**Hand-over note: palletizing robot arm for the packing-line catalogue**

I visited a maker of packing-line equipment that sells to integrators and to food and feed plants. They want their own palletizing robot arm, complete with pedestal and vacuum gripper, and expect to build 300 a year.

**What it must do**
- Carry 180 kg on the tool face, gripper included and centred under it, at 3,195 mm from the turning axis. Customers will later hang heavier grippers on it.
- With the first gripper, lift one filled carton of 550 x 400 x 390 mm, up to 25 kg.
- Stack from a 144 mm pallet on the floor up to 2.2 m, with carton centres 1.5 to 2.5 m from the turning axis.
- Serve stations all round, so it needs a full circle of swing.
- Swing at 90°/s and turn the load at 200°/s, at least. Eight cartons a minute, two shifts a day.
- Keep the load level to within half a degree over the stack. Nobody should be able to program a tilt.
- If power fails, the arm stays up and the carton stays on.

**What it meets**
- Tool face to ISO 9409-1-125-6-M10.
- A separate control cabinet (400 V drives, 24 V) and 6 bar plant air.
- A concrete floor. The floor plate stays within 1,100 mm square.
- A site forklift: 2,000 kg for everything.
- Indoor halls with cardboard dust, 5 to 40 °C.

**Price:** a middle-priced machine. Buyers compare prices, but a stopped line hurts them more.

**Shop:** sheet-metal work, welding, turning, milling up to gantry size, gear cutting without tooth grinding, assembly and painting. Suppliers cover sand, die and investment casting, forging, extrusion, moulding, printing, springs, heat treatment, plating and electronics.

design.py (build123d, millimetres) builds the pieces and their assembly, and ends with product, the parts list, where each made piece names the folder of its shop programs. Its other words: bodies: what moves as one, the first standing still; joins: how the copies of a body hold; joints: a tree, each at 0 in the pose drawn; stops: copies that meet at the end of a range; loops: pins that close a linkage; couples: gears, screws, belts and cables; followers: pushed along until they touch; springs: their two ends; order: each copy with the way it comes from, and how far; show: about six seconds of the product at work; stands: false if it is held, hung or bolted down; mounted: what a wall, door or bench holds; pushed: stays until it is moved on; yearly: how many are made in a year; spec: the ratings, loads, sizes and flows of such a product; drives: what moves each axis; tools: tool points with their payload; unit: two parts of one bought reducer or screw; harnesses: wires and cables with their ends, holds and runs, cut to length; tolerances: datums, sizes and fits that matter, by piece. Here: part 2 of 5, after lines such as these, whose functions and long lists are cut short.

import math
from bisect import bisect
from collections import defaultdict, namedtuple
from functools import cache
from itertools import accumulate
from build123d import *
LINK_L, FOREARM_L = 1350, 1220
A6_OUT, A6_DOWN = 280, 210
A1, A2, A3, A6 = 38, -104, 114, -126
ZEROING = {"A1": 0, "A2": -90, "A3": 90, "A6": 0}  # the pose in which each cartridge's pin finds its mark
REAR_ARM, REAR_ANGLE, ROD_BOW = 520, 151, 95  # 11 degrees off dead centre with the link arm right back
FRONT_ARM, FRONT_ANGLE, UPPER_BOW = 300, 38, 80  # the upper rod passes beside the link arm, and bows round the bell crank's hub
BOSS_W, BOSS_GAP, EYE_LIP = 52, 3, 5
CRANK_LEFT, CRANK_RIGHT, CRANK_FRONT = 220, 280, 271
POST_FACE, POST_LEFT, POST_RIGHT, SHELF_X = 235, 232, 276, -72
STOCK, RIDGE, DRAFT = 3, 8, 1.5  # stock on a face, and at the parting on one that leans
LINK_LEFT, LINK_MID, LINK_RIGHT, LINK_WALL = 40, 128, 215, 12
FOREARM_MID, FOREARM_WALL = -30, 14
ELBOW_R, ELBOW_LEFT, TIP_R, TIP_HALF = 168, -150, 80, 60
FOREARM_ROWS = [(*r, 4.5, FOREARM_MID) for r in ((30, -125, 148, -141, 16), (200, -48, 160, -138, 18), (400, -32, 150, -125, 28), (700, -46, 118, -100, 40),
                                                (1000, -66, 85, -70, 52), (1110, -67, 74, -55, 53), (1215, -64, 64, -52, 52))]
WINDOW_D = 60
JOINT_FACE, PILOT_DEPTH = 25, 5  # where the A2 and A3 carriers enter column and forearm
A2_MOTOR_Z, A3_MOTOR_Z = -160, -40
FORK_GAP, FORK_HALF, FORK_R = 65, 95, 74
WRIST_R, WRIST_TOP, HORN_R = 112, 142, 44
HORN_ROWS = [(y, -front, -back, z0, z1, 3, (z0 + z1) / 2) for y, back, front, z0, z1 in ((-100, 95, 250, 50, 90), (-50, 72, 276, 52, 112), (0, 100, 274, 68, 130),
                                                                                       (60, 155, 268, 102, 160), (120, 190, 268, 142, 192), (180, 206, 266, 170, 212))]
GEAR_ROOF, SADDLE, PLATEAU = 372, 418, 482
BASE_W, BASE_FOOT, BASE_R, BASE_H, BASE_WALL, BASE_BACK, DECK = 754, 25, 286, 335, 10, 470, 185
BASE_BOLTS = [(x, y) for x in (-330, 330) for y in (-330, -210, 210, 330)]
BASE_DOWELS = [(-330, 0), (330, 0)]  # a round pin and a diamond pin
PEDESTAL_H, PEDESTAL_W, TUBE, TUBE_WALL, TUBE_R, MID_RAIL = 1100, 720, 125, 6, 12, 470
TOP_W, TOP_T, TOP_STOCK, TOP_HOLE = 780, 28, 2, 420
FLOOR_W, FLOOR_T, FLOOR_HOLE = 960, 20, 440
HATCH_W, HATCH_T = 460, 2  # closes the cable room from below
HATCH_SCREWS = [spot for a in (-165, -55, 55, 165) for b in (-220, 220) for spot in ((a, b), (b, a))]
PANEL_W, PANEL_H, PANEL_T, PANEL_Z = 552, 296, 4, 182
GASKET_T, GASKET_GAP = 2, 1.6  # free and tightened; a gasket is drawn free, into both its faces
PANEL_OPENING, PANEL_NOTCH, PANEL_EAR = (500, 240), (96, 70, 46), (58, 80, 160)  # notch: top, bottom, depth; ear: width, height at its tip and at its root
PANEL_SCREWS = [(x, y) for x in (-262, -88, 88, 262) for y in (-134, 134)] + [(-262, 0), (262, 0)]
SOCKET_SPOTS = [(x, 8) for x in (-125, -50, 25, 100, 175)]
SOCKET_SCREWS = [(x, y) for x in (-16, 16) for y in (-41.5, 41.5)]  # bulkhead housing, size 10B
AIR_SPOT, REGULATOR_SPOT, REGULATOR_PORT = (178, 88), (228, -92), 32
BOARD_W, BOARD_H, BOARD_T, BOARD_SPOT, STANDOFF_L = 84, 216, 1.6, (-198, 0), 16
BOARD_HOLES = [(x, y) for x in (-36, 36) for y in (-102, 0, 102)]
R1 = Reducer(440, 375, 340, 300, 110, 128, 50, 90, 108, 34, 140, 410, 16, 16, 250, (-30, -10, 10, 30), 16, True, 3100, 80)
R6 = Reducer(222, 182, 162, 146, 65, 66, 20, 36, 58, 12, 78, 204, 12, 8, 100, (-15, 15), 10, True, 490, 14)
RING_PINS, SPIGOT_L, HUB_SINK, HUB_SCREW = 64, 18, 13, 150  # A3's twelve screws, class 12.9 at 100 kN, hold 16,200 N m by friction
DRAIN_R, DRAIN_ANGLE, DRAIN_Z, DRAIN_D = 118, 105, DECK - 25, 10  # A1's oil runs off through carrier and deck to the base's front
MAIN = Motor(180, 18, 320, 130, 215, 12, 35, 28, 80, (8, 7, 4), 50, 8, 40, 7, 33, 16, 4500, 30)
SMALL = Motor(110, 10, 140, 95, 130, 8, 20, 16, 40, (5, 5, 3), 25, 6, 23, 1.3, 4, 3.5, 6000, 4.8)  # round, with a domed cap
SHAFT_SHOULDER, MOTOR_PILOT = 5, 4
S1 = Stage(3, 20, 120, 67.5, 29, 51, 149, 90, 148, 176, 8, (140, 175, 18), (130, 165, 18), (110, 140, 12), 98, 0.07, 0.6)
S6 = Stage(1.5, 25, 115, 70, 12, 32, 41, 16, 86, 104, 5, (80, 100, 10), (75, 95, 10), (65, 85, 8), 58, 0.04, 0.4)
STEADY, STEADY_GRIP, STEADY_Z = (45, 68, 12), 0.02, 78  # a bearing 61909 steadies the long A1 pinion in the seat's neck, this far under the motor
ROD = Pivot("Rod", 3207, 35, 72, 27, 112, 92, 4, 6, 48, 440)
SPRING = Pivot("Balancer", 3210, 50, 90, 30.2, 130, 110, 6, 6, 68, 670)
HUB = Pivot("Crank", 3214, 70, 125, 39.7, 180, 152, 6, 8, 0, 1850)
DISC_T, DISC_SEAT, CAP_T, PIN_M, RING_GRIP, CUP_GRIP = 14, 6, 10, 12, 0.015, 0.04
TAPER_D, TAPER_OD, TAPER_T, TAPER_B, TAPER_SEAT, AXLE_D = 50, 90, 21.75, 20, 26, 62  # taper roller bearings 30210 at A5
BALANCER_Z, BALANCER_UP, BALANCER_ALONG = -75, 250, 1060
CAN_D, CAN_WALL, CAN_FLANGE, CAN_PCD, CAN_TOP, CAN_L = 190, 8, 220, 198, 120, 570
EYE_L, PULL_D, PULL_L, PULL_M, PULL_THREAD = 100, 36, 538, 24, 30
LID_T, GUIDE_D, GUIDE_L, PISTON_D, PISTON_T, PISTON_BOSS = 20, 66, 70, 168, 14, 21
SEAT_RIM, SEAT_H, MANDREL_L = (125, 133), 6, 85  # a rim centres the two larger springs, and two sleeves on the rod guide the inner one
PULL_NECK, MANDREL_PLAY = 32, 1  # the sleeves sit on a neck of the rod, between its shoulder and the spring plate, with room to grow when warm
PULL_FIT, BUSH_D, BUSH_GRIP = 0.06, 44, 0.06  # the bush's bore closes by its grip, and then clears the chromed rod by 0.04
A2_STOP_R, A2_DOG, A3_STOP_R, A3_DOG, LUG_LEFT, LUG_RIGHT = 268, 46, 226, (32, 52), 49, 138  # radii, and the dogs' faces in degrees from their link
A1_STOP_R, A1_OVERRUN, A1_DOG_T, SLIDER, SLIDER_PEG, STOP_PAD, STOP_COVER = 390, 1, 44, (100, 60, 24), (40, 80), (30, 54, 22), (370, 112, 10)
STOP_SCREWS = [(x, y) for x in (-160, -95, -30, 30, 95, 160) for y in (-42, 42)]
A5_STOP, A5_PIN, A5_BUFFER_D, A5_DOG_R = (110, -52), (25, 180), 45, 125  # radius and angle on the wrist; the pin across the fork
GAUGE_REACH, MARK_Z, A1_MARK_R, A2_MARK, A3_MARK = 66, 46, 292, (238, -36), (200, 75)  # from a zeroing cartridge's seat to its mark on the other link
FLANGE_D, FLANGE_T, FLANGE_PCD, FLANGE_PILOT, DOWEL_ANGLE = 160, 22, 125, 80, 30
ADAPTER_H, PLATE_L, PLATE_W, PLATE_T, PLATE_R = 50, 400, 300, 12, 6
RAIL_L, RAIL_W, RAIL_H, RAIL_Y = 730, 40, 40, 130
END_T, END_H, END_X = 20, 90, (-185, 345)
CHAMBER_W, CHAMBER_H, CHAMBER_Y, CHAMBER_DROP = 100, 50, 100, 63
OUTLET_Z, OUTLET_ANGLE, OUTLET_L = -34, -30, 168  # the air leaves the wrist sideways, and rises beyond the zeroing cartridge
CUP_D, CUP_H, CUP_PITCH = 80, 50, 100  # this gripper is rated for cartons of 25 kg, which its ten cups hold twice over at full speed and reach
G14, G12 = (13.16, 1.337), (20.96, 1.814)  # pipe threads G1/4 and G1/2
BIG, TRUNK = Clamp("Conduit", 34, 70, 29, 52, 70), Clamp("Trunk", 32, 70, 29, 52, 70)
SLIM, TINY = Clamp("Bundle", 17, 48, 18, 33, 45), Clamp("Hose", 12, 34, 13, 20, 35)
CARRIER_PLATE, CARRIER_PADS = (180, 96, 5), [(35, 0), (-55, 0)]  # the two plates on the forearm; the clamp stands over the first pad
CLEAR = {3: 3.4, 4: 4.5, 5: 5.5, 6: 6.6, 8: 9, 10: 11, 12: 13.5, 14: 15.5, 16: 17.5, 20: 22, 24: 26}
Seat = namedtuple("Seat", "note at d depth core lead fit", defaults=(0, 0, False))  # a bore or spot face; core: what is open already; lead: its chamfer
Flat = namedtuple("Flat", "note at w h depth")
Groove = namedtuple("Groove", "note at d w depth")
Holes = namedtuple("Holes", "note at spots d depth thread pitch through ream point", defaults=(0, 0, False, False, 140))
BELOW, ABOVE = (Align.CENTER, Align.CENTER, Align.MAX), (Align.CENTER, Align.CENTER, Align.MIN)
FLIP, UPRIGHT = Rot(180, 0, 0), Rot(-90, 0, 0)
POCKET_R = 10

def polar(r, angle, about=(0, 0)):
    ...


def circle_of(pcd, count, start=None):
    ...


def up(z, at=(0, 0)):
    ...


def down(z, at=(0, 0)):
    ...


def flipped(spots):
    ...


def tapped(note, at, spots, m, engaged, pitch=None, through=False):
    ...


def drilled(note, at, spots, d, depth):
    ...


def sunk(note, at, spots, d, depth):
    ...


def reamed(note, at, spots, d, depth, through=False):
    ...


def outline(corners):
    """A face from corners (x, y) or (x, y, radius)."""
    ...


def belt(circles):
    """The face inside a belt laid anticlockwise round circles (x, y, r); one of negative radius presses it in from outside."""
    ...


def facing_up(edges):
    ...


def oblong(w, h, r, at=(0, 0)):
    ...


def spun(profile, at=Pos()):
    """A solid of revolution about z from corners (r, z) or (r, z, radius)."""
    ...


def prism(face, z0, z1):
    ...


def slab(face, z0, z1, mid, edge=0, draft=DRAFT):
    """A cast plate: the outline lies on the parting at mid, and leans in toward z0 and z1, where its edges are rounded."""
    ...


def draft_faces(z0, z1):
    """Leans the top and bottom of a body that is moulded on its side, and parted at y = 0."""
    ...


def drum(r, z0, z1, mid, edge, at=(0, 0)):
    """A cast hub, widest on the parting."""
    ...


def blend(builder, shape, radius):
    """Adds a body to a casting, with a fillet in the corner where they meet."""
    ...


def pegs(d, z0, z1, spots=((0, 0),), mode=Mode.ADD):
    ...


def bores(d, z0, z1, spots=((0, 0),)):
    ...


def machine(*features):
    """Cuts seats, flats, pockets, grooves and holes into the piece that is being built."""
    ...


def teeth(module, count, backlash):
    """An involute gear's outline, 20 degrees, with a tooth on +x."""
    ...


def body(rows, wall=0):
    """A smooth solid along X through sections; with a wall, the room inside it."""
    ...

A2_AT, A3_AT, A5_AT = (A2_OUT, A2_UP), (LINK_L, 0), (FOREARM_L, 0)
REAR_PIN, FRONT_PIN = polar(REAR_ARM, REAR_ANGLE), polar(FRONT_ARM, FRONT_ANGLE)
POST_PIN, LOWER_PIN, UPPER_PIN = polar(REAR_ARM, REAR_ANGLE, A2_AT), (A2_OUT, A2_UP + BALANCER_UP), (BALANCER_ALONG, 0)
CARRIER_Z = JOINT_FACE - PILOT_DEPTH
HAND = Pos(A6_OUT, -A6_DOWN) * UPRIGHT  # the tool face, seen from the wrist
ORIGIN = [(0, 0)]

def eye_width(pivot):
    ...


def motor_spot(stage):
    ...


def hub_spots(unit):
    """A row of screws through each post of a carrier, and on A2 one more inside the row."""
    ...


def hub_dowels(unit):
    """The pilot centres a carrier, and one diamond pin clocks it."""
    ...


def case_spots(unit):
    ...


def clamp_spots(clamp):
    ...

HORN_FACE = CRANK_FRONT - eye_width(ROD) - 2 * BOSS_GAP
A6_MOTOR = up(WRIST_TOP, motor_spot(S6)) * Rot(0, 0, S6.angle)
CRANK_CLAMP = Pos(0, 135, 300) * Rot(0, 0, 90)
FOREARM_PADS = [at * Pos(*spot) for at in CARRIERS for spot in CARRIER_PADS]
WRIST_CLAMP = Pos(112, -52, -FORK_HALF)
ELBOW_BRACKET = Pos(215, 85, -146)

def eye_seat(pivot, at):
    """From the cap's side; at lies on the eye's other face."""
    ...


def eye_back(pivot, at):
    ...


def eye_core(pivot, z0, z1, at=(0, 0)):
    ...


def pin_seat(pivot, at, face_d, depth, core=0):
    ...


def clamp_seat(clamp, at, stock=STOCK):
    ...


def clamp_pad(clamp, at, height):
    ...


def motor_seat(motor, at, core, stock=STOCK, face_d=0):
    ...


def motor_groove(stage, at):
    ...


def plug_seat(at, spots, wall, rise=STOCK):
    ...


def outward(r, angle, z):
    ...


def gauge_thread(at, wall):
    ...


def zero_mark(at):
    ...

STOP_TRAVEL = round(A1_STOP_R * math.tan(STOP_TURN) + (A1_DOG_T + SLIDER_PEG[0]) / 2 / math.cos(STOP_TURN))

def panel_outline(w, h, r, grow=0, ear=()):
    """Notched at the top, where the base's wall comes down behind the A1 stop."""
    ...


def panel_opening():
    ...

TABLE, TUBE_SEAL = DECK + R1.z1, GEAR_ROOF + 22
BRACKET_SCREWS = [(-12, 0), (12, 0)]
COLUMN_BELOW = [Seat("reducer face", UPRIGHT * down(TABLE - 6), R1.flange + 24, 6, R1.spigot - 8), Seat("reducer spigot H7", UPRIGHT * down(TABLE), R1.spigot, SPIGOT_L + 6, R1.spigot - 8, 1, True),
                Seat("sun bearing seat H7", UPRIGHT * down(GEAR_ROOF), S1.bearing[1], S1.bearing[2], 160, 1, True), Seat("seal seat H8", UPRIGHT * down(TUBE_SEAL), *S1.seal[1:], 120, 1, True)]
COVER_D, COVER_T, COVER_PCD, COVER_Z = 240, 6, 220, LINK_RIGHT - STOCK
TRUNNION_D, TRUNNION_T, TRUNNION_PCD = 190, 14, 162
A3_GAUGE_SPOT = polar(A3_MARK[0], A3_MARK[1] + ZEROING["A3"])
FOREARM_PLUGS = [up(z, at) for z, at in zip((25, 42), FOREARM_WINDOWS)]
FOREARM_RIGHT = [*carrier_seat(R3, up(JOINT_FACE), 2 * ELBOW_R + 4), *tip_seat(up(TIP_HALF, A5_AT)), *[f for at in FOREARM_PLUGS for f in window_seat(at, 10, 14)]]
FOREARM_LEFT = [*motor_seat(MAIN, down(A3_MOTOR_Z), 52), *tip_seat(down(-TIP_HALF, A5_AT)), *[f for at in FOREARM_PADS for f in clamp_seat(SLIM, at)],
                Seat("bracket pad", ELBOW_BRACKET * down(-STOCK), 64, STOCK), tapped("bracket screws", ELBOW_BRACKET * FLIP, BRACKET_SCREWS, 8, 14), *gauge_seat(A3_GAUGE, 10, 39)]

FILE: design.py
@cache
def forearm_outside():
    with BuildPart() as arm:
        add(body(FOREARM_ROWS))
        blend(arm, drum(ELBOW_R, ELBOW_LEFT, JOINT_FACE + STOCK, FOREARM_MID, (8, 8)), 20)
        blend(arm, drum(TIP_R, -TIP_HALF - STOCK, TIP_HALF + STOCK, FOREARM_MID, (7, 7), A5_AT), 20)
        inner, outer = A3_STOP_R - 42, A3_STOP_R + 46
        add(slab(outline([(*polar(r, a), 8) for r, a in ((inner, A3_DOG[0]), (outer, A3_DOG[0]), (outer, A3_DOG[1]), (inner, A3_DOG[1]))]), FOREARM_MID, LUG_RIGHT, FOREARM_MID, 3))
        add(slab(outline([(*polar(r, a), 14) for r, a in ((140, 15), (outer + 8, 22), (outer + 12, A3_DOG[1] + 3), (150, 88))]), FOREARM_MID - 20, 14, FOREARM_MID, 5))
        add(slab(belt([(*A3_GAUGE_SPOT, 20), (0, 0, 70)]), FOREARM_MID, 18, FOREARM_MID, 4))
        add(slab(outline([(FOREARM_L - x, side * y, 8) for side in (1, -1) for x, y in ((0, A5_DOG_R), (28, A5_DOG_R), (100, 45))[::side]]), -44, 44, FOREARM_MID, 4))
        add([clamp_pad(SLIM, at, height) for at, height in zip((*FOREARM_PADS, ELBOW_BRACKET * FLIP), (26, 18, 28, 42, 18))])
        add(spun([(0, CARRIER_Z + STOCK), (105, CARRIER_Z + STOCK), (107, 30), (0, 30)]), mode=Mode.SUBTRACT)
    return arm.part


@cache
def forearm_cores():
    face = A3_MOTOR_Z - STOCK
    with BuildPart() as well:
        add(spun([(0, 65), (26, 65), (28, -8), (58, -8, 6), (61, face), (76, face), (77, -36, 2), (103, -36, 4), (108, -5, 6), (137, -5, 8), (139, FOREARM_MID), (135, ELBOW_LEFT - 40), (0, ELBOW_LEFT - 40)]))
        add([spun([(0, face), (12, face), (15, 0), (0, 0)], up(0, spot)) for spot in circle_of(MAIN.pcd, 4)], mode=Mode.SUBTRACT)
    with BuildPart() as hollow:
        add(body(FOREARM_ROWS, FOREARM_WALL))
        bores(2 * TIP_R - 16, -TIP_HALF, TIP_HALF, [A5_AT])
        bores(2 * ELBOW_R - 16, ELBOW_LEFT, JOINT_FACE)
        add(spun([(0, -27), (26, -27, 5), (30, 0), (0, 0)], ELBOW_BRACKET * FLIP), mode=Mode.SUBTRACT)
        add([spun([(0, -25), (WINDOW_D / 2 - 2, -25), (WINDOW_D / 2 - 5, 55), (0, 55)], at) for at in FOREARM_PLUGS])
    return [hollow.part, well.part, drum(40.5, -100, 100, FOREARM_MID, (2, 2), A5_AT), drum(21, 2, LUG_RIGHT + 70, 30, (16, 2), polar(A3_STOP_R + 6, sum(A3_DOG) / 2))]


def make_forearm():
    with BuildPart() as arm:
        add(forearm_outside())
        add(forearm_cores(), mode=Mode.SUBTRACT)
        machine(*FOREARM_RIGHT, *FOREARM_LEFT)
    return arm.part


# ---------------------------------------------------------------- wrist housing

WRIST_FOOT, WRIST_ROOF, AXLE_FLANGE, AXLE_PCD = FLANGE_T + R6.z1, 119, 120, 98
HORN_FLOOR = HORN_FACE - BOSS_W - STOCK
WRIST_PLUGS = [polar(68, -5)]
A6_MARK = outward(FLANGE_D / 2, -ZEROING["A6"], FLANGE_T / 2)
A6_GAUGE = HAND * outward(FLANGE_D / 2 + GAUGE_REACH, 0, FLANGE_T / 2)
GAUGE_LUG = [Flat("gauge face", Pos(A6_GAUGE.position.X + STOCK, 11 - A6_DOWN) * Rot(0, 90, 0), 56, 30, STOCK), Seat("gauge lug, end", HAND * down(-9, (FLANGE_D / 2 + GAUGE_REACH - 9, 0)), 64, 6)]
UNION_SPOT, UNION_SEAT = polar(66, 200), WRIST_TOP - 2
WRIST_JIG = [gauge_thread(A6_GAUGE, 24), reamed("stop pin", up(FORK_HALF + STOCK), [polar(*A5_STOP)], A5_PIN[0], 2 * (FORK_HALF + STOCK), True)]
WRIST_BELOW = [Seat("reducer face", HAND * down(WRIST_FOOT - 5), 2 * WRIST_R + 4, 5, R6.spigot - 8), Seat("reducer spigot H7", HAND * down(WRIST_FOOT), R6.spigot, SPIGOT_L + 6, R6.spigot - 8, 1, True),
               Seat("sun bearing seat H7", HAND * down(WRIST_ROOF), S6.bearing[1], S6.bearing[2], 90, 0.5, True), tapped("case screws", HAND * down(WRIST_FOOT), case_spots(R6), R6.case_m, 14)]
WRIST_ABOVE = [*motor_seat(SMALL, HAND * A6_MOTOR, 0, RIDGE - 2), Seat("pinion passage", HAND * A6_MOTOR * up(-5), 46, 12), Seat("seal face", HAND * up(WRIST_TOP + STOCK), 96, STOCK, 70),
               motor_groove(S6, HAND * A6_MOTOR), Seat("seal seat H8", HAND * up(WRIST_TOP), *S6.seal[1:], 70, 0.5, True), *plug_seat(HAND * up(WRIST_TOP), WRIST_PLUGS, WRIST_TOP - WRIST_ROOF),
               sunk("union foot", HAND * up(UNION_SEAT + RIDGE), [UNION_SPOT], 18, RIDGE), tapped("union screw", HAND * up(UNION_SEAT), [UNION_SPOT], 6, 12)]
WRIST_LEFT = [Seat("axle flange seat", down(-FORK_HALF - STOCK), AXLE_FLANGE + 2, STOCK, 50), Seat("axle bore H7", down(-FORK_HALF), AXLE_D, FORK_HALF - FORK_GAP, 50, 1, True),
              tapped("axle screws", down(-FORK_HALF), circle_of(AXLE_PCD, 6), 8, 15), Seat("pin disc seat", down(HORN_FLOOR - 6, FRONT_PIN), 56, STOCK + 6), *clamp_seat(SLIM, WRIST_CLAMP * FLIP)]
WRIST_RIGHT = [Seat("sleeve face", up(FORK_HALF + STOCK), 84, STOCK, 50), Seat("sleeve bore H7", up(FORK_HALF), AXLE_D, FORK_HALF - FORK_GAP, 50, 1, True), *pin_seat(ROD, up(HORN_FACE, FRONT_PIN), 2 * HORN_R + 4, BOSS_W + 4)]
COLUMN_BELOW.append(tapped("case screws", UPRIGHT * down(TABLE), case_spots(R1), R1.case_m, 25))


def motor_ledge(half, r, nose):
    """The outline under the wrist motor, round its two outer screws and back into the gear case."""
    return belt([(nose, 0, 40), *[(*polar(half, S6.angle + a, motor_spot(S6)), r) for a in (-45, 45)], (-20, 0, 40)]).outer_wire()


@cache
def wrist_outside():
    top, lug = WRIST_TOP + RIDGE - 2, FLANGE_D / 2 + GAUGE_REACH + STOCK
    with BuildPart() as gearbox:
        add(spun([(0, 40), (WRIST_R, 40), (WRIST_R, top + 2, 26), (0, top + 2)]))
        loft([Face(up(z) * motor_ledge(*sizes)) for z, *sizes in ((78, 8, 26, 50), (WRIST_TOP - 18, 60, 15, 70), (top + 1, 60, 15, 70))], ruled=True)
        draft_faces(WRIST_FOOT - 5, top)
    with BuildPart() as wrist:
        add(slab(belt([(0, 0, FORK_R), (*polar(*A5_STOP), 30), (A6_OUT - 60, 104 - A6_DOWN, 38)]), -FORK_HALF - STOCK, FORK_HALF + STOCK, 0, 10))
        add(HAND * gearbox.part)
        add(Rot(0, 0, 90) * body(HORN_ROWS))
        add(drum(HORN_R, HORN_FLOOR, HORN_FACE + STOCK, HORN_FLOOR + 10, (6, 5), FRONT_PIN))
        add(slab(Pos(A6_OUT, -A6_DOWN) * outline([(lug - 25, -6, 3), (lug, -6, 3), (lug, 44, 30), (96, 124, 3), (96, 64, 3), (lug - 25, 62, 6)]), -20, 20, 0, 2))
    return wrist.part


@cache
def wrist_cores():
    """The fork's gap with the gear room of A6, and the horn's bore"""
    r, top, back = R6.spigot / 2, WRIST_TOP + 1 - A6_DOWN, A6_OUT - WRIST_R - 4
    with BuildPart() as core:
        add(slab(outline([(-130, -150, 10), (98, -150, 6), (98, -102, 8), (back, -116, 12), (back, top, 8), (450, top), (450, 100, 10), (-130, 110, 10)]), -FORK_GAP, FORK_GAP, 0))
        add(drum(30, -140, 140, 0, (2, 2)))
        add(spun([(0, 10), (r - STOCK, 10), (r - STOCK, WRIST_FOOT + SPIGOT_L), (r + 1, WRIST_FOOT + SPIGOT_L + 5), (r + 1, WRIST_ROOF, 2), (46, WRIST_ROOF), (46, WRIST_ROOF + 11.5),
                  (37, WRIST_ROOF + 11.5), (37, WRIST_TOP + 20), (0, WRIST_TOP + 20)], HAND))
        add(spun([(0, 88), (26, 88, 4), (26, WRIST_TOP - 16), (0, WRIST_TOP - 16)], HAND * up(0, motor_spot(S6))))
    return [core.part, drum(17, HORN_FLOOR - 25, HORN_FACE + 30, HORN_FLOOR, (2, 2), FRONT_PIN)]


def make_wrist_housing():
    with BuildPart() as wrist:
        add(wrist_outside())
        add(wrist_cores(), mode=Mode.SUBTRACT)
        machine(*WRIST_BELOW, *WRIST_ABOVE, *WRIST_LEFT, *WRIST_RIGHT, *GAUGE_LUG, *WRIST_JIG)
    return wrist.part


# ---------------------------------------------------------------- bell crank and rods

CRANK_MID, CRANK_PARTING, CRANK_EAR = (CRANK_LEFT + CRANK_RIGHT) / 2, CRANK_FRONT + 1, CRANK_FRONT + BOSS_W
EAR_ANGLE = 195  # the front arm steps out over the upper rod's eye from this side
CRANK_OUTER = [*eye_seat(HUB, up(CRANK_LEFT)), *pin_seat(ROD, up(CRANK_RIGHT, REAR_PIN), 104, BOSS_W + 1), Seat("boss face", up(CRANK_EAR + STOCK, FRONT_PIN), 104, STOCK),
               *clamp_seat(BIG, CRANK_CLAMP)]
CRANK_INNER = [*eye_back(HUB, up(CRANK_LEFT)), Seat("boss face", down(CRANK_RIGHT - BOSS_W - STOCK, REAR_PIN), 104, STOCK), *pin_seat(ROD, down(CRANK_FRONT, FRONT_PIN), 104, BOSS_W + 1)]


def crank_plan():
    return belt([(0, 0, 84), (*polar(105, EAR_ANGLE, FRONT_PIN), 46), (-20, 520, -335), (*REAR_PIN, 42)])


@cache
def crank_outside():
    with BuildSketch() as pocket:
        add(crank_plan())
        offset(amount=-40)
        for at, r in (((0, 0), 118), (FRONT_PIN, 170), (REAR_PIN, 82)):
            with Locations(at):
                Circle(r, mode=Mode.SUBTRACT)
        offset(amount=18)
    with BuildPart() as crank:
        add([slab(crank_plan(), POST_LEFT, CRANK_PARTING, CRANK_PARTING, 12), slab(crank_plan(), CRANK_PARTING, POST_RIGHT, CRANK_PARTING, 3)])
        blend(crank, drum(HUB.eye / 2, CRANK_LEFT - STOCK, CRANK_RIGHT + STOCK, CRANK_PARTING, (3, 2)), 4)
        blend(crank, drum(50, CRANK_RIGHT - BOSS_W - STOCK, CRANK_RIGHT + STOCK, CRANK_PARTING, (5, 2), REAR_PIN), 4)
        add(spun([(0, CRANK_LEFT), (112, CRANK_LEFT), (63, CRANK_FRONT - 2), (0, CRANK_FRONT - 2)], up(0, FRONT_PIN)), mode=Mode.SUBTRACT)
        loft([up(z) * belt([(*FRONT_PIN, r), (*polar(reach, EAR_ANGLE, FRONT_PIN), r - 3)]) for z, reach, r in ((CRANK_PARTING, 86, 45), (CRANK_EAR - 3, 20, 43))])
        add(drum(50, CRANK_FRONT - STOCK, CRANK_EAR + STOCK, CRANK_PARTING, (2, 5), FRONT_PIN))
        add(CRANK_CLAMP * slab(oblong(36, 76, 10), -30, STOCK, -30))
        add(slab(pocket.face(), POST_LEFT - 1, CRANK_MID, POST_LEFT - 1, 8), mode=Mode.SUBTRACT)
        add(slab(belt([(-40, 70, 8), (*polar(REAR_ARM - 45, REAR_ANGLE), 8)]), POST_LEFT + 2, CRANK_MID + 2, CRANK_MID + 2, 3))
    return crank.part


def crank_cores():
    return [drum(r, low - 25, high + 25, CRANK_PARTING, (2, 2), at)
            for r, low, high, at in ((HUB.D / 2 - 7, CRANK_LEFT, CRANK_RIGHT, (0, 0)), (17, CRANK_FRONT, CRANK_EAR, FRONT_PIN), (17, CRANK_LEFT, CRANK_RIGHT, REAR_PIN))]


def make_bell_crank():
    with BuildPart() as crank:
        add(crank_outside())
        add(crank_cores(), mode=Mode.SUBTRACT)
        machine(*CRANK_INNER, *CRANK_OUTER)
    return crank.part


ROD_HALF = eye_width(ROD) / 2
REAR_EYES, UPPER_EYES = [up(-ROD_HALF), up(-ROD_HALF, A3_AT)], [down(ROD_HALF), up(-ROD_HALF, A5_AT)]
REAR_ROD_RIGHT, REAR_ROD_LEFT = [f for at in REAR_EYES for f in eye_seat(ROD, at)], [f for at in REAR_EYES for f in eye_back(ROD, at)]
UPPER_ROD_RIGHT, UPPER_ROD_LEFT = eye_back(ROD, UPPER_EYES[0]) + eye_seat(ROD, UPPER_EYES[1]), eye_back(ROD, UPPER_EYES[1]) + eye_seat(ROD, UPPER_EYES[0])


def rod_rows(length, bow, depth, skew):
    """A bar that bows and deepens toward its crest, which lies at 1 / (1 + skew) of its length."""
    crest = 1 / (1 + skew)
    swell = [(length * t, t / crest * ((1 - t) / (1 - crest)) ** skew) for t in (0.025, 0.12, 0.25, 0.37, 0.5, 0.63, 0.75, 0.88, 0.975)]
    return [(x, bow * s - 26 - (depth / 2 - 26) * s, bow * s + 26 + (depth / 2 - 26) * s, -17 - 5 * s, 17 + 5 * s, 3.5, 0) for x, s in swell]


@cache
def rod_outside(length, *shape):
    with BuildPart() as rod:
        add(body(rod_rows(length, *shape)))
        for x in (0, length):
            blend(rod, drum(ROD.eye / 2, -ROD_HALF - STOCK, ROD_HALF + STOCK, 0, (3, 3), (x, 0)), 4)
    return rod.part


def rod_cores(length):
    return [eye_core(ROD, -ROD_HALF, ROD_HALF, (x, 0)) for x in (0, length)]


REAR_ROD, UPPER_ROD = (LINK_L, ROD_BOW, 78, 1), (FOREARM_L, UPPER_BOW, 86, 2.3)
ROD_THREADS = tapped("lifting threads", down(-21), [(230, -54), (LINK_L - 230, -54)], 10, 14)


def make_rear_rod():
    with BuildPart() as rod:
        add(rod_outside(*REAR_ROD))
        add(rod_cores(LINK_L), mode=Mode.SUBTRACT)
        machine(*REAR_ROD_LEFT, *REAR_ROD_RIGHT, ROD_THREADS)
    return rod.part


def make_upper_rod():
    with BuildPart() as rod:
        add(rod_outside(*UPPER_ROD))
        add(rod_cores(FOREARM_L), mode=Mode.SUBTRACT)
        machine(*UPPER_ROD_LEFT, *UPPER_ROD_RIGHT)
    return rod.part


# ---------------------------------------------------------------- balancer can and eye: x along the balancer, each from its own pin

SPRING_HALF = eye_width(SPRING) / 2
SPRING_EYE = down(SPRING_HALF)
CAN_MOUTH = Pos(-CAN_TOP - CAN_L, 0) * Rot(0, -90, 0)
CAN_PILOT, CAN_VENT, VENT_D = 180, (-CAN_TOP - 60, 0), 36
VENT_FACE = up(CAN_D / 2 - 3, CAN_VENT)
CAN_SIDE = [Seat("breather face", VENT_FACE * up(4), VENT_D + 12, 4, 28), Seat("breather hole", VENT_FACE, VENT_D, 8, 28, 0.5)]
CAN_PORT = tapped("vent G1/4", Pos(62 - CAN_TOP - CAN_L, 0) * Rot(-75, 0, 0) * up(CAN_D / 2), ORIGIN, G14[0], CAN_WALL + 1, G14[1], True)
CAN_END = [Seat("flange face", CAN_MOUTH * up(6), CAN_FLANGE + 4, 6, 172), Seat("lid pilot", CAN_MOUTH, CAN_PILOT, 6, 172, 1, True), tapped("lid screws", CAN_MOUTH, circle_of(CAN_PCD, 8), 10, 15)]
EYE_END = [Flat("rod shoulder", Pos(EYE_L + 6, 0) * Rot(0, 90, 0), 60, 80, 6), tapped("rod thread", Pos(EYE_L, 0) * Rot(0, 90, 0), ORIGIN, PULL_M, PULL_THREAD, 2)]


@cache
def can_outside():
    r, flange = CAN_D / 2, CAN_FLANGE / 2
    with BuildPart() as can:
        add(spun([(0, RIDGE), (flange, RIDGE), (flange, -30, 4), (r, -36, 8), (r, -CAN_L, 16), (62, -CAN_L - 3, 10), (14, -CAN_L - 58), (0, -CAN_L - 58)], CAN_MOUTH))
        add(slab(oblong(2 * (CAN_TOP + CAN_L + 5), 300, 1), -150, 150, 0), mode=Mode.INTERSECT)
        add(slab(belt([(0, 0, 60), (-CAN_TOP - 10, 0, 76)]), -18, 18, 0, 8))
        blend(can, drum(SPRING.eye / 2, -SPRING_HALF - STOCK, SPRING_HALF + STOCK, 0, (3, 3)), 4)
    return can.part


def can_cores():
    """The spring room; its second print leaves a breather hole toward the link arm"""
    r = CAN_D / 2 - CAN_WALL
    return [spun([(0, 150), (r, 150), (r, 12 - CAN_L, 4), (56, 12 - CAN_L, 10), (16, -CAN_L - 34, 10), (0, -CAN_L - 34)], CAN_MOUTH).fuse(spun([(0, 60), (17, 60), (15, 130), (0, 130)], up(0, CAN_VENT))), eye_core(SPRING, -SPRING_HALF, SPRING_HALF)]


def make_balancer_can():
    with BuildPart() as can:
        add(can_outside())
        add(can_cores(), mode=Mode.SUBTRACT)
        machine(*eye_back(SPRING, SPRING_EYE), *eye_seat(SPRING, SPRING_EYE), *CAN_SIDE, *CAN_END, CAN_PORT)
    return can.part


@cache
def eye_outside():
    with BuildPart() as eye:
        add(drum(SPRING.eye / 2, -SPRING_HALF - STOCK, SPRING_HALF + STOCK, 0, (3, 3)))
        blend(eye, slab(outline([(20, -56, 8), (EYE_L + STOCK, -28, 8), (EYE_L + STOCK, 28, 8), (20, 56, 8)]), -22, 22, 0, 5), 3)
    return eye.part


def make_balancer_eye():
    with BuildPart() as eye:
        add(eye_outside())
        add(eye_core(SPRING, -SPRING_HALF, SPRING_HALF), mode=Mode.SUBTRACT)
        machine(*eye_back(SPRING, SPRING_EYE), *eye_seat(SPRING, SPRING_EYE), *EYE_END)
    return eye.part


# ---------------------------------------------------------------- turned pieces

Turned = namedtuple("Turned", "outer inner", defaults=((),))


def stepped(z, *steps, inside=False, lead=0.8):
    """Corners (r, z) of a row of diameters (d, up to z), with every outer edge chamfered."""
    way, corners = -1 if inside else 1, []
    for k, (d, end) in enumerate(steps):
        def corner(other, at, inward):
            if other and 0 < way * (d - other) < 0.5:
                return [(d / 2, at + 2 * inward)]
            size = lead if other is None else min(lead, way * (d - other) / 4)
            return [(d / 2 - way * size, at), (d / 2, at + inward * size)][::inward] if d and size > 0 else [(d / 2, at)]
        corners += corner(steps[k - 1][0] if k else None, z, 1) + corner(steps[k + 1][0] if k + 1 < len(steps) else None, end, -1)
        z = end
    return corners


def turn(profile):
    inner = profile.inner or [(0, profile.outer[0][1]), (0, profile.outer[-1][1])]
    revolve(Plane.XZ * outline([*profile.outer, *inner[::-1]]), Axis.Z)


def pin_profile(p):
    """Shank r6 in the boss, collar, journal k5."""
    return Turned(stepped(-BOSS_GAP - p.shank, (p.d + 5.05, -BOSS_GAP), (p.d + 14, EYE_LIP), (p.d + 0.01, EYE_LIP + p.B - 0.5)))


def pin_threads(p):
    return [tapped("disc screw", at, ORIGIN, PIN_M, 24) for at in (up(EYE_LIP + p.B - 0.5), down(-BOSS_GAP - p.shank))]


def make_pin(p):
    with BuildPart() as pin:
        turn(pin_profile(p))
        machine(*pin_threads(p))
    return pin.part


def disc_profile(p):
    """It bears on a ring or boss and stays clear of the pin's end, so that its screw, at 70 N m, clamps them."""
    return Turned(stepped(0, (p.d + 14, DISC_T), lead=0.5), stepped(0, (CLEAR[PIN_M], DISC_SEAT), (20, DISC_T), inside=True, lead=0))


def make_disc(p):
    with BuildPart() as disc:
        turn(disc_profile(p))
    return disc.part


def cap_profile(p):
    """Its spigot holds the bearing's outer ring; z = 0 lies on the eye."""
    ring_z = EYE_LIP + p.B - eye_width(p)
    return Turned(stepped(ring_z, (p.D - 0.2, 0), (p.eye - 6, CAP_T), lead=1), stepped(ring_z, (p.D - 10, 5), (0, CAP_T), inside=True))


def cap_holes(p):
    return [drilled("screw holes", up(CAP_T), circle_of(p.pcd, p.n), CLEAR[p.m], CAP_T)]


def make_cap(p):
    with BuildPart() as cap:
        turn(cap_profile(p))
        machine(*cap_holes(p))
    return cap.part


# The bell crank's trunnion also closes the A3 reducer room
TRUNNION_END = CRANK_LEFT + EYE_LIP + HUB.B - 0.5
TRUNNION = Turned(stepped(LINK_RIGHT - TRUNNION_T, (TRUNNION_D - 0.12, LINK_RIGHT), (HUB.d + 14, CRANK_LEFT + EYE_LIP), (HUB.d + 0.01, TRUNNION_END)))
TRUNNION_THREAD = tapped("disc screw", up(TRUNNION_END), ORIGIN, PIN_M, 24)
TRUNNION_HOLES = [drilled("screw holes", up(LINK_RIGHT), circle_of(TRUNNION_PCD, 8), CLEAR[10], TRUNNION_T), sunk("screw seats", up(LINK_RIGHT), circle_of(TRUNNION_PCD, 8), 18, 7)]


def make_trunnion():
    with BuildPart() as trunnion:
        turn(TRUNNION)
        machine(TRUNNION_THREAD, *TRUNNION_HOLES)
    return trunnion.part


# A5: the screw in the axle's end clamps sleeve, cones, spacer and shim. The gap between the cones is measured on each forearm,
# and the shim is picked from 0.8 to 1.8 in steps of 0.05 for a preload of 0 to 0.05
TAPER_BACK, SHIM_T = TAPER_SEAT + TAPER_T, 1
AXLE = Turned(stepped(-FORK_HALF - 10, (AXLE_FLANGE, -FORK_HALF), (AXLE_D - 0.03, -TAPER_BACK), (TAPER_D - 0.01, FORK_HALF - 2)))
AXLE_THREAD = tapped("preload screw", up(FORK_HALF - 2), ORIGIN, PIN_M, 24)
AXLE_HOLES = [drilled("screw holes", down(-FORK_HALF - 10), circle_of(AXLE_PCD, 6), CLEAR[8], 10)]
SLEEVE = Turned(stepped(TAPER_BACK, (AXLE_D - 0.03, FORK_HALF + 1)), stepped(TAPER_BACK, (TAPER_D + 0.03, FORK_HALF + 1), inside=True))


def spacer_profile(grind=0):
    half = TAPER_BACK - TAPER_B + grind
    return Turned(stepped(-half, (AXLE_D, half - SHIM_T), lead=0.5 + grind), stepped(-half, (TAPER_D + 0.4, half - SHIM_T), inside=True, lead=1.5 + grind))


def make_axle_spacer():
    with BuildPart() as spacer:
        turn(spacer_profile())
    return spacer.part


def make_wrist_axle():
    with BuildPart() as axle:
        turn(AXLE)
        machine(AXLE_THREAD, *AXLE_HOLES)
    return axle.part


def make_axle_sleeve():
    with BuildPart() as sleeve:
        turn(SLEEVE)
    return sleeve.part


# Cable tubes, pressed into the hollow carriers, their collars shut in underneath
A1_TUBE = Turned(stepped(-6, (R1.bore + 20, 0), (R1.bore + 0.09, 36), (R1.bore, SADDLE + 10 - DECK)), stepped(-6, (S1.tube_bore, SADDLE + 10 - DECK), inside=True, lead=2))
A6_TUBE = Turned(stepped(-4, (R6.bore + 9, 0), (R6.bore + 0.06, 18), (R6.bore, WRIST_TOP + 6 - FLANGE_T)), stepped(-4, (S6.tube_bore, WRIST_TOP + 6 - FLANGE_T), inside=True, lead=1))
TUBE_GROOVES = {S1: Groove("O-ring groove", up(24), R1.bore - 5, 3, 4), S6: Groove("O-ring groove", up(13), R6.bore - 3, 2, 3)}


def make_cable_tube(profile, stage):
    with BuildPart() as tube:
        turn(profile)
        machine(TUBE_GROOVES[stage])
    return tube.part


FLANGE = Turned(stepped(0, (FLANGE_D, FLANGE_T + 4), lead=1), stepped(0, (FLANGE_PILOT, 8), (60, FLANGE_T - 4), (R6.bore + 10, FLANGE_T), (R6.carrier, FLANGE_T + 4), inside=True))
FLANGE_SPOTS, FLANGE_DOWEL = circle_of(FLANGE_PCD, 6, 0), [polar(FLANGE_PCD / 2, DOWEL_ANGLE)]
FLANGE_HOLES = [tapped("tool screws", down(0), FLANGE_SPOTS, 10, FLANGE_T, through=True), reamed("tool dowel H7", down(0), flipped(FLANGE_DOWEL), 10, 11),
                drilled("carrier screws", down(0), hub_spots(R6), CLEAR[10], FLANGE_T), sunk("carrier screw seats", down(0), hub_spots(R6), 17, 12)]


def make_tool_flange():
    with BuildPart() as flange:
        turn(FLANGE)
        machine(*FLANGE_HOLES, zero_mark(A6_MARK))
    return flange.part


# Inside the balancer
PULL_SHOULDER, PULL_END = PULL_L - 2 * MANDREL_L - MANDREL_PLAY, PULL_L + PISTON_T + PISTON_BOSS - 1
PULL_RELIEFS, RELIEF_D, RELIEF_W = (-5, PULL_L), 21, 5
PULL_FLATS = [Flat("spanner flat", Rot(0, 0, a) * Pos(PULL_D / 2, 0, PULL_SHOULDER - 14) * Rot(0, 90, 0), 16, 40, 2) for a in (0, 180)]
LID = Turned(stepped(0, (CAN_FLANGE, LID_T - 5), (CAN_PILOT - 0.1, LID_T), (SEAT_RIM[1], LID_T + SEAT_H), (GUIDE_D, GUIDE_L)), stepped(0, (BUSH_D, GUIDE_L), inside=True))
LID_HOLES = [drilled("screw holes", down(0), circle_of(CAN_PCD, 8), CLEAR[10], LID_T - 5)]
PISTON = Turned(stepped(0, (GUIDE_D, PISTON_BOSS - SEAT_H), (SEAT_RIM[1], PISTON_BOSS), (PISTON_D, PISTON_BOSS + PISTON_T), lead=1))
LID_SEAT, PISTON_SEAT = (Groove("spring seat", at, GUIDE_D + 1, (SEAT_RIM[0] - GUIDE_D - 1) / 2, SEAT_H) for at in (up(LID_T + SEAT_H), down(PISTON_BOSS - SEAT_H)))
MANDREL = Turned(stepped(0, (GUIDE_D, MANDREL_L), lead=4), stepped(0, (PULL_NECK - 0.09, MANDREL_L), inside=True, lead=0.3))
PISTON_THREAD = tapped("rod thread", down(0), ORIGIN, PULL_M, PISTON_BOSS + PISTON_T, 2, True)


def pull_profile(grind=0):
    return Turned(stepped(-PULL_THREAD, (PULL_M, 0), (PULL_D - PULL_FIT + 2 * grind, PULL_SHOULDER), (PULL_NECK, PULL_L), (PULL_M, PULL_END), lead=1.5))


def make_pull_rod():
    with BuildPart() as rod:
        turn(pull_profile())
        machine(*[Groove("thread relief", up(z + RELIEF_W), RELIEF_D, 2, RELIEF_W) for z in PULL_RELIEFS], *PULL_FLATS)
    return rod.part


def make_balancer_lid():
    with BuildPart() as lid:
        turn(LID)
        machine(*LID_HOLES, LID_SEAT)
    return lid.part


def make_spring_plate():
    with BuildPart() as plate:
        turn(PISTON)
        machine(PISTON_THREAD, PISTON_SEAT)
    return plate.part


def make_spring_guide():
    with BuildPart() as guide:
        turn(MANDREL)
    return guide.part


BALANCER_L = math.dist(polar(BALANCER_ALONG, -A2, A2_AT), LOWER_PIN)
LID_Z = BALANCER_L - CAN_TOP - CAN_L - (LID_T - 5)

SPRING_L = EYE_L + PULL_L + PISTON_BOSS - LID_Z - LID_T


def make_spring(size):
    with BuildPart() as spring:
        pegs(size[0], 0, SPRING_L)
        bores(size[0] - 2 * size[1], 0, SPRING_L)
    return spring.part


# ---------------------------------------------------------------- spur stages of A1 and A6

WHEEL_GAP, WHEEL_WINDOW, WHEEL_WINDOWS = 4, 48, circle_of(264, 8, 0)
ROOFS = {S1: (GEAR_ROOF - DECK, PLATEAU - DECK), S6: (WRIST_ROOF - FLANGE_T, WRIST_TOP - FLANGE_T)}  # gear room's roof and motor face, above the carrier's face


def wheel_z(stage):
    return ROOFS[stage][0] - WHEEL_GAP - stage.width


def teeth_from(stage):
    return ROOFS[stage][1] - ROOFS[stage][0] + 2


def pinion_profile(stage, motor, grind=0):
    """z as on the motor."""
    journal = [(STEADY[0] - 2, STEADY_Z - 2), (STEADY[0] + STEADY_GRIP + 2 * grind, STEADY_Z + STEADY[2])] * (stage is S1)
    relief = [(motor.shaft + 2, stage.end)] * (stage is S1)
    return Turned(stepped(SHAFT_SHOULDER, *journal, (stage.hub_d, teeth_from(stage)), (stage.module * (stage.pinion + 2), stage.end), lead=0.5),
                  stepped(SHAFT_SHOULDER, (motor.shaft - 2 * grind, motor.shaft_l + 1), *relief, inside=True, lead=0.5))


def keyway_top(motor):
    return motor.shaft / 2 + motor.key[1] - motor.key[2] + 0.3


def keyway(motor, z0, z1):
    with Locations((keyway_top(motor) / 2, 0, z0)):
        Box(keyway_top(motor), motor.key[0], z1 - z0, align=ABOVE, mode=Mode.SUBTRACT)


def make_pinion(stage, motor):
    with BuildPart() as pinion:
        turn(pinion_profile(stage, motor))
        gaps = prism(oblong(99, 99, 1), teeth_from(stage), stage.end) - prism(teeth(stage.module, stage.pinion, stage.backlash), 0, stage.end + 1)
        add(gaps, mode=Mode.SUBTRACT)
        keyway(motor, 0, stage.end)
    return pinion.part


def wheel_holes(stage):
    top, spots = up(stage.width), circle_of(stage.pcd, 8)
    windows = [Seat("lightening hole", up(stage.width, spot), WHEEL_WINDOW, stage.width + 0.5) for spot in WHEEL_WINDOWS] if stage is S1 else []
    return [drilled("screw holes", top, spots, CLEAR[stage.bolt], stage.width), sunk("screw seats", top, spots, 2 * stage.bolt - 1, stage.bolt + 1), *windows]


def make_wheel(stage):
    with BuildPart() as wheel:
        extrude(teeth(stage.module, stage.wheel, stage.backlash), stage.width)
        machine(Seat("bore H7", down(0), stage.seat, stage.width, 0, 0.8), *wheel_holes(stage))
    return wheel.part


# ---------------------------------------------------------------- sheet and plate

def make_shoulder_cover():
    with BuildPart() as cover:
        pegs(COVER_D, 0, COVER_T)
        bores(CLEAR[8], 0, COVER_T, circle_of(COVER_PCD, 8))
    return cover.part


def around(centres, spots):
    return [(x + u, y + v) for x, y in centres for u, v in spots]


def make_carrier_plate():
    with BuildPart() as plate:
        extrude(oblong(*CARRIER_PLATE[:2], 12), CARRIER_PLATE[2])
        bores(CLEAR[6], 0, CARRIER_PLATE[2], around(CARRIER_PADS, clamp_spots(SLIM)))
    return plate.part


def make_stop_slider():
    with BuildPart() as slider:
        Box(*SLIDER, align=ABOVE)
        pegs(SLIDER_PEG[0], 0, SLIDER_PEG[1])
    return slider.part


def make_stop_cover():
    with BuildPart() as cover:
        with BuildSketch():
            RectangleRounded(*STOP_COVER[:2], POCKET_R)
            SlotCenterToCenter(2 * STOP_TRAVEL + STOP_PAD[0], SLIDER_PEG[0] + 2, mode=Mode.SUBTRACT)
        extrude(amount=STOP_COVER[2])
        bores(CLEAR[10], 0, STOP_COVER[2], STOP_SCREWS)
    return cover.part


REGULATOR_SCREWS, EARTH_SPOTS = [(-14, 38), (14, 38)], [(-125, -95), (-125, 90)]
PANEL_THREADS = [tapped("socket screws", up(PANEL_T), around(SOCKET_SPOTS, SOCKET_SCREWS) + around([REGULATOR_SPOT], REGULATOR_SCREWS), 4, PANEL_T, through=True),
                 tapped("earth screws", up(PANEL_T), EARTH_SPOTS, 6, PANEL_T, through=True)]


def panel_blank():
    with BuildSketch() as blank:
        x, y, (wide, tip, root) = PANEL_W / 2, PANEL_H / 2, PANEL_EAR
        add(panel_outline(PANEL_W, PANEL_H, 10, ear=[(x, y - root, 10), (x + wide, y - tip, 10), (x + wide, y, 10)]))
        with Locations(*SOCKET_SPOTS):
            RectangleRounded(36, 66, 2, mode=Mode.SUBTRACT)
        for d, spots in ((CLEAR[6], PANEL_SCREWS), (CLEAR[4], around([BOARD_SPOT], BOARD_HOLES)), (16.5, [AIR_SPOT])):
            with Locations(*spots):
                Circle(d / 2, mode=Mode.SUBTRACT)
    return blank.sketch


def make_socket_panel():
    with BuildPart() as panel:
        extrude(panel_blank(), PANEL_T)
        machine(*PANEL_THREADS)
    return panel.part


def make_panel_gasket():
    with BuildPart() as gasket:
        with BuildSketch():
            add(panel_outline(PANEL_W, PANEL_H, 10))
            add(panel_opening(), mode=Mode.SUBTRACT)
        extrude(amount=GASKET_T)
        bores(CLEAR[6], 0, GASKET_T, PANEL_SCREWS)
    return gasket.part


# Bent brackets: the foot lies on z = 0 round its two screws, and the leg rises with its inner face at y = reach
Bracket = namedtuple("Bracket", "reach leg clamp")
BRACKET_T, BRACKET_R, BRACKET_W, BRACKET_TOE = 6, 6, 48, 14
TURRET_LEG = Bracket(23, [(24, 70, 6), (130, 162, 5), (130, 202, 5), (50, 202, 5), (-24, 120, 5)], (95, 182, 90))
ELBOW_LEG = Bracket(39, [(24, 30), (42, 50, 5), (42, 120, 5), (-42, 120, 5), (-42, 50, 5), (-24, 30)], (0, 80, -45))


def leg_plane(bracket):
    return Pos(0, bracket.reach + BRACKET_T) * Rot(90, 0, 0)


def leg_clamp(bracket):
    """Where the clamp stands, on the leg's outer face."""
    return leg_plane(bracket) * Pos(*bracket.clamp[:2]) * Rot(0, 0, bracket.clamp[2]) * FLIP


def bracket_threads(bracket):
    return tapped("clamp screws", leg_clamp(bracket), clamp_spots(BIG), 6, BRACKET_T, through=True)


def make_bracket(bracket):
    t, r, half, y = BRACKET_T, BRACKET_R, BRACKET_W / 2, bracket.reach
    with BuildPart() as part:
        bend = outline([(-BRACKET_TOE, 0), (y + t, 0, r + t), (y + t, 20), (y, 20), (y, t, r), (-BRACKET_TOE, t)])
        extrude(Plane.YZ * bend, half, both=True)
        extrude(leg_plane(bracket) * outline([(-half, 20), (half, 20), *bracket.leg]), t)
        bores(CLEAR[8], 0, t, BRACKET_SCREWS)
        machine(bracket_threads(bracket))
    return part.part


def make_resolver_board():
    with BuildPart() as board:
        Box(BOARD_W, BOARD_H, BOARD_T, align=ABOVE)
        bores(4.3, 0, BOARD_T, BOARD_HOLES)
    return board.part


# ---------------------------------------------------------------- pedestal

LEG_L, BEAM_L, LEG_AT = PEDESTAL_H - TOP_T - FLOOR_T, PEDESTAL_W - 2 * TUBE, (PEDESTAL_W - TUBE) / 2
ANCHORS = [(x, y) for x in (-425, 0, 425) for y in (-425, 0, 425) if x or y]
TOP_HOLES = [tapped("robot bolts", up(TOP_T), BASE_BOLTS, 24, TOP_T, through=True), reamed("locating pins", up(TOP_T), BASE_DOWELS, 20, TOP_T, True)]
HATCH_THREADS = tapped("hatch screws", down(0), HATCH_SCREWS, 6, 10)
ROBOT_SEAT = Flat("robot's seat", up(TOP_T + TOP_STOCK) * Rot(0, 0, 90), TOP_W + 4, BASE_W + 6, TOP_STOCK)


def make_square_tube(length):
    with BuildPart() as tube:
        with BuildSketch():
            RectangleRounded(TUBE, TUBE, TUBE_R)
            RectangleRounded(TUBE - 2 * TUBE_WALL, TUBE - 2 * TUBE_WALL, TUBE_R - TUBE_WALL, mode=Mode.SUBTRACT)
        extrude(amount=length)
    return tube.part


def plate_blank(width, opening, holes=()):
    with BuildSketch() as blank:
        RectangleRounded(width, width, 20)
        RectangleRounded(opening, opening, 40, mode=Mode.SUBTRACT)
        for spot in holes:
            with Locations(spot):
                Circle(12, mode=Mode.SUBTRACT)
    return blank.sketch


def make_pedestal_foot():
    with BuildPart() as plate:
        extrude(plate_blank(FLOOR_W, FLOOR_HOLE, ANCHORS), FLOOR_T)
    return plate.part


def make_pedestal_top():
    """Faced after welding and left bare, like the base's foot, so that the foot bolts earth the pedestal."""
    with BuildPart() as plate:
        extrude(plate_blank(TOP_W, TOP_HOLE), TOP_T + TOP_STOCK)
        machine(ROBOT_SEAT, *TOP_HOLES, HATCH_THREADS)
    return plate.part


def make_hatch():
    with BuildPart() as hatch:
        extrude(oblong(HATCH_W, HATCH_W, 20), HATCH_T)
        bores(CLEAR[6], 0, HATCH_T, HATCH_SCREWS)
    return hatch.part


def make_hatch_gasket():
    with BuildPart() as gasket:
        extrude(plate_blank(HATCH_W, TOP_HOLE), GASKET_T)
        bores(CLEAR[6], 0, GASKET_T, HATCH_SCREWS)
    return gasket.part


# ---------------------------------------------------------------- gripper: z = 0 is the tool face

PLATE_Z = -ADAPTER_H - PLATE_T
RAIL_Z = PLATE_Z - RAIL_H
CHAMBER_Z = RAIL_Z - CHAMBER_DROP
CHAMBER_L, CHAMBER_X = END_X[1] - END_X[0] - END_T - 2 * GASKET_GAP, sum(END_X) / 2
ADAPTER = Turned(stepped(-ADAPTER_H - 4, (FLANGE_PILOT - 0.1, -ADAPTER_H), (FLANGE_D, 0), (FLANGE_PILOT - 0.04, 6)), stepped(-ADAPTER_H - 4, (60, 6), inside=True, lead=2))
ADAPTER_HOLES = [drilled("screw holes", up(0), FLANGE_SPOTS, CLEAR[10], ADAPTER_H), reamed("dowel H7", up(0), FLANGE_DOWEL, 10, 10),
                 drilled("air outlet", outward(FLANGE_D / 2, OUTLET_ANGLE, OUTLET_Z), ORIGIN, 15, 54)]
RAIL_SCREWS = [(x, y) for x in (-170, 0, 170) for y in (-RAIL_Y, RAIL_Y)]
LEAD_TIE, HOSE_TIES = (-150, 50), [(150, 0), (-150, 0)]  # cable ties hang under the plate
PLATE_HOLES = [Seat("adapter pilot", up(PLATE_T), FLANGE_PILOT, PLATE_T, 0, 0.5, True), drilled("flange screws", up(PLATE_T), FLANGE_SPOTS, CLEAR[10], PLATE_T),
               drilled("rail screws", up(PLATE_T), RAIL_SCREWS, CLEAR[8], PLATE_T), drilled("cable ties", up(PLATE_T), around([LEAD_TIE, *HOSE_TIES], [(0, -8), (0, 8)]), 5, PLATE_T)]


def make_gripper_adapter():
    with BuildPart() as adapter:
        turn(ADAPTER)
        machine(*ADAPTER_HOLES)
    return adapter.part


def make_gripper_plate():
    with BuildPart() as plate:
        extrude(oblong(PLATE_L, PLATE_W, PLATE_R), PLATE_T)
        machine(*PLATE_HOLES)
    return plate.part


SLOT = [(-4.1, 1), (-4.1, -4.5), (-10, -4.5), (-10, -7), (-4.5, -12.3), (4.5, -12.3), (10, -7), (10, -4.5), (4.1, -4.5), (4.1, 1)]  # slot 8 of the 40 series


def rail_section():
    with BuildSketch() as rail:
        RectangleRounded(RAIL_W, RAIL_H, 4)
        add([Rot(0, 0, 90 * k) * Pos(0, RAIL_H / 2) * outline(SLOT) for k in range(4)], mode=Mode.SUBTRACT)
        Circle(3.4, mode=Mode.SUBTRACT)
    return rail.sketch


def make_gripper_rail():
    with BuildPart() as rail:
        extrude(Plane.YZ * rail_section(), RAIL_L / 2, both=True)
    return rail.part


TIE_SPOTS, CHAMBERS = [(y, z) for y in (-42, 42) for z in (-17, 17)], [(-CHAMBER_Y, 0), (CHAMBER_Y, 0)]
CUP_SPOTS = [(CUP_PITCH * k, 0) for k in range(-2, 3)]
ALONG_X = Plane.YZ.location
CHAMBER_HOLES = [tapped("cup ports G1/4", down(-CHAMBER_H / 2), CUP_SPOTS, G14[0], 8, G14[1], True),
                 *[tapped("tie screws", ALONG_X * at, TIE_SPOTS, 6, 14) for at in (up(CHAMBER_L / 2), down(-CHAMBER_L / 2))]]


def chamber_section():
    room = [(34, -17, 2), (34, -9, 4), (45, -9, 2), (45, 9, 2), (34, 9, 4), (34, 20, 2)]
    with BuildSketch() as chamber:
        RectangleRounded(CHAMBER_W, CHAMBER_H, 4)
        add(outline(room + [(-y, z, r) for y, z, r in room[::-1]]), mode=Mode.SUBTRACT)
    return chamber.sketch


def make_vacuum_chamber():
    with BuildPart() as chamber:
        extrude(Plane.YZ * chamber_section(), CHAMBER_L / 2, both=True)
        machine(*CHAMBER_HOLES)
    return chamber.part


def make_chamber_gasket():
    with BuildPart() as gasket:
        extrude(chamber_section(), GASKET_T)
        bores(CLEAR[6], 0, GASKET_T, TIE_SPOTS)
    return gasket.part


END_FACE_HOLES = [drilled("tie screws", up(END_T / 2), around(CHAMBERS, TIE_SPOTS), CLEAR[6], END_T), tapped("ports G1/2", up(END_T / 2), CHAMBERS, G12[0], END_T, G12[1], True)]
END_TOP = Pos(0, CHAMBER_DROP) * UPRIGHT
HOSE_CLAMP = up(END_T / 2, (-CHAMBER_Y, CHAMBER_DROP - TINY.length / 2))
END_EDGE_HOLES = [drilled("rail screws", END_TOP, [(-RAIL_Y, 0), (RAIL_Y, 0)], CLEAR[8], END_H), tapped("clamp screws", HOSE_CLAMP, clamp_spots(TINY), 6, 10)]


def make_end_plate():
    with BuildPart() as plate:
        with Locations((0, CHAMBER_DROP - END_H / 2)):
            Box(PLATE_W, END_H, END_T)
        machine(*END_FACE_HOLES, *END_EDGE_HOLES)
    return plate.part


# ---------------------------------------------------------------- bought: cycloidal reducers, z from the carrier's face.


def ring(inner, outer, z0, z1, mode=Mode.ADD):
    add(spun([(inner / 2, z0), (outer / 2, z0), (outer / 2, z1), (inner / 2, z1)]), mode=mode)


def layers(u):
    """Where the two discs begin and end, the main bearings' width, the planets' width, the ring pins' diameter and the cranks' throw."""
    return round(0.36 * u.length), round(0.72 * u.length), round(0.14 * u.length), round(0.09 * u.length), round(u.race / 44), round(u.race / 210, 1)


def reducer_ratio(u):
    """Planet over sun, times the pins; one more where the motor rides on the case."""
    return RING_PINS * (2 * u.crank_r - u.sun) / u.sun + u.hollow


def crank_spots(u):
    return circle_of(2 * u.crank_r, 3, 0)


def post_face(u, grow=0):
    """One of the three posts that join the carrier's plates through the discs."""
    outer = min(u.hub_pcd / 2 + u.hub_m, u.carrier / 2 - 7) + grow
    inner, half = (u.inner_pcd or u.hub_pcd) / 2 - u.hub_m - grow, (23 if u.hollow else u.hub_angles[-1] + 8) + math.degrees(2.4 * grow / u.hub_pcd)
    return facing_up([Edge.make_three_point_arc(*(polar(r, a) for a in (-half, 0, half))) for r in (inner, outer)] + [Edge.make_line(polar(inner, a), polar(outer, a)) for a in (-half, half)])


def spigot_groove(u):
    return Groove("O-ring groove", up(u.z1 + 11), u.spigot - 5, 3, 4)


A6_DRAIN = outward(R6.flange / 2, 180, R6.z0 + 6)


def make_reducer_case(u):
    low, high, _, _, pin, _ = layers(u)
    with BuildPart() as case:
        turn(Turned(stepped(8, (u.spigot - 12, u.z0), (u.flange, u.z1), (u.spigot - 0.12, u.z1 + SPIGOT_L), (u.spigot - 12, u.length - 4)),
                    stepped(8, (u.race, low), (u.race - pin / 2, high), (u.race, u.length - 4), inside=True, lead=0)))
        pegs(pin, low, high, circle_of(u.race - pin / 2, RING_PINS, 0))
        bores(CLEAR[u.case_m] if u.hollow else u.case_m, u.z0, u.z1, case_spots(u))
        machine(spigot_groove(u))
        if u is R6:
            machine(Holes("oil drain", A6_DRAIN, ORIGIN, 8, (u.flange - u.race) / 2 + pin, 9, 1, point=180))
    return case.part


def ball_size(u):
    return round(0.32 * (u.race - u.carrier))


def make_reducer_carrier(u, stage=None):
    low, high, width, *_ = layers(u)
    with BuildPart() as carrier:
        turn(Turned(stepped(0, (u.carrier - 0.12, PILOT_DEPTH + 1), (u.carrier, low - 0.5))))
        extrude([up(low - 1) * Rot(0, 0, a) * post_face(u) for a in (60, 180, 300)], high - low + 2)
        pegs(u.carrier - 0.04, high + 0.5, u.length)
        with Locations((0, 0, low - width / 2), (0, 0, high + width / 2)):
            Torus(u.carrier / 2 + 0.3 * ball_size(u), ball_size(u) / 2 + 0.05, mode=Mode.SUBTRACT)
        bores(u.bore, 0, u.length)
        bores(u.crank_d + 0.05, low / 2, u.length, crank_spots(u))
        if u.hollow:
            _, seat, depth = stage.foot_bearing
            bores(u.bore + 2, high, u.length)
            bores(seat, u.length - depth, u.length)
            bores(seat - 8, u.length - depth - 1, u.length)
            bores(u.hub_m, 0, 2 * u.hub_m, hub_spots(u))
        else:
            bores(CLEAR[u.hub_m], 0, u.length, hub_spots(u))
            bores(1.5 * u.hub_m + 1, u.length - HUB_SINK, u.length, hub_spots(u))
            bores(16, 0, 21, hub_dowels(u))
        if u is R1:  # the drain starts just above the output seal
            bores(DRAIN_D, 0, low, [polar(DRAIN_R, DRAIN_ANGLE)])
            machine(drilled("oil drain", outward(u.carrier / 2, DRAIN_ANGLE, 20), ORIGIN, 8, u.carrier / 2 - DRAIN_R))
    return carrier.part


def make_main_bearing(u):
    """Angular contact; its inner race is ground into the carrier."""
    width, ball = layers(u)[2], ball_size(u)
    with BuildPart() as bearing:
        ring(u.carrier + 1.1 * ball, u.race, 0, width)
        with Locations(*[Rot(0, 0, 18 * k) * Pos(u.carrier / 2 + 0.3 * ball, 0, width / 2) * Rot(0, 90, 0) for k in range(20)]):
            Sphere(ball / 2)
    return bearing.part


def make_cycloid_disc(u, side):
    """Its lobes, one fewer than the ring pins, roll round these; the second disc stands half a turn of the cranks on."""
    low, high, _, _, pin, throw = layers(u)
    r, lobes, edges = u.race / 2 - pin / 4, RING_PINS - 1, []

    def rim(t):
        x, y = r * math.cos(t) - side * throw * math.cos(RING_PINS * t), r * math.sin(t) - side * throw * math.sin(RING_PINS * t)
        out = Vector(r * math.cos(t) - side * throw * RING_PINS * math.cos(RING_PINS * t), r * math.sin(t) - side * throw * RING_PINS * math.sin(RING_PINS * t))
        return Vector(x, y) - out.normalized() * (pin / 2 + 0.2)
    for k in range(lobes):
        edges.append(Edge.make_spline([rim(2 * math.pi * (k + (1 - side) / 4 + (1 - math.cos(math.pi * j / 12)) / 2) / lobes) for j in range(13)]))
    with BuildPart() as disc:
        extrude(facing_up(edges), (high - low) / 2 - 0.2)
        extrude([Rot(0, 0, a) * post_face(u, throw + 0.5) for a in (60, 180, 300)], high, mode=Mode.SUBTRACT)
        bores(u.bore + 2 * throw + 2, 0, high)
        bores(u.crank_d + 2 * throw + 2.1, 0, high, crank_spots(u))
    return disc.part
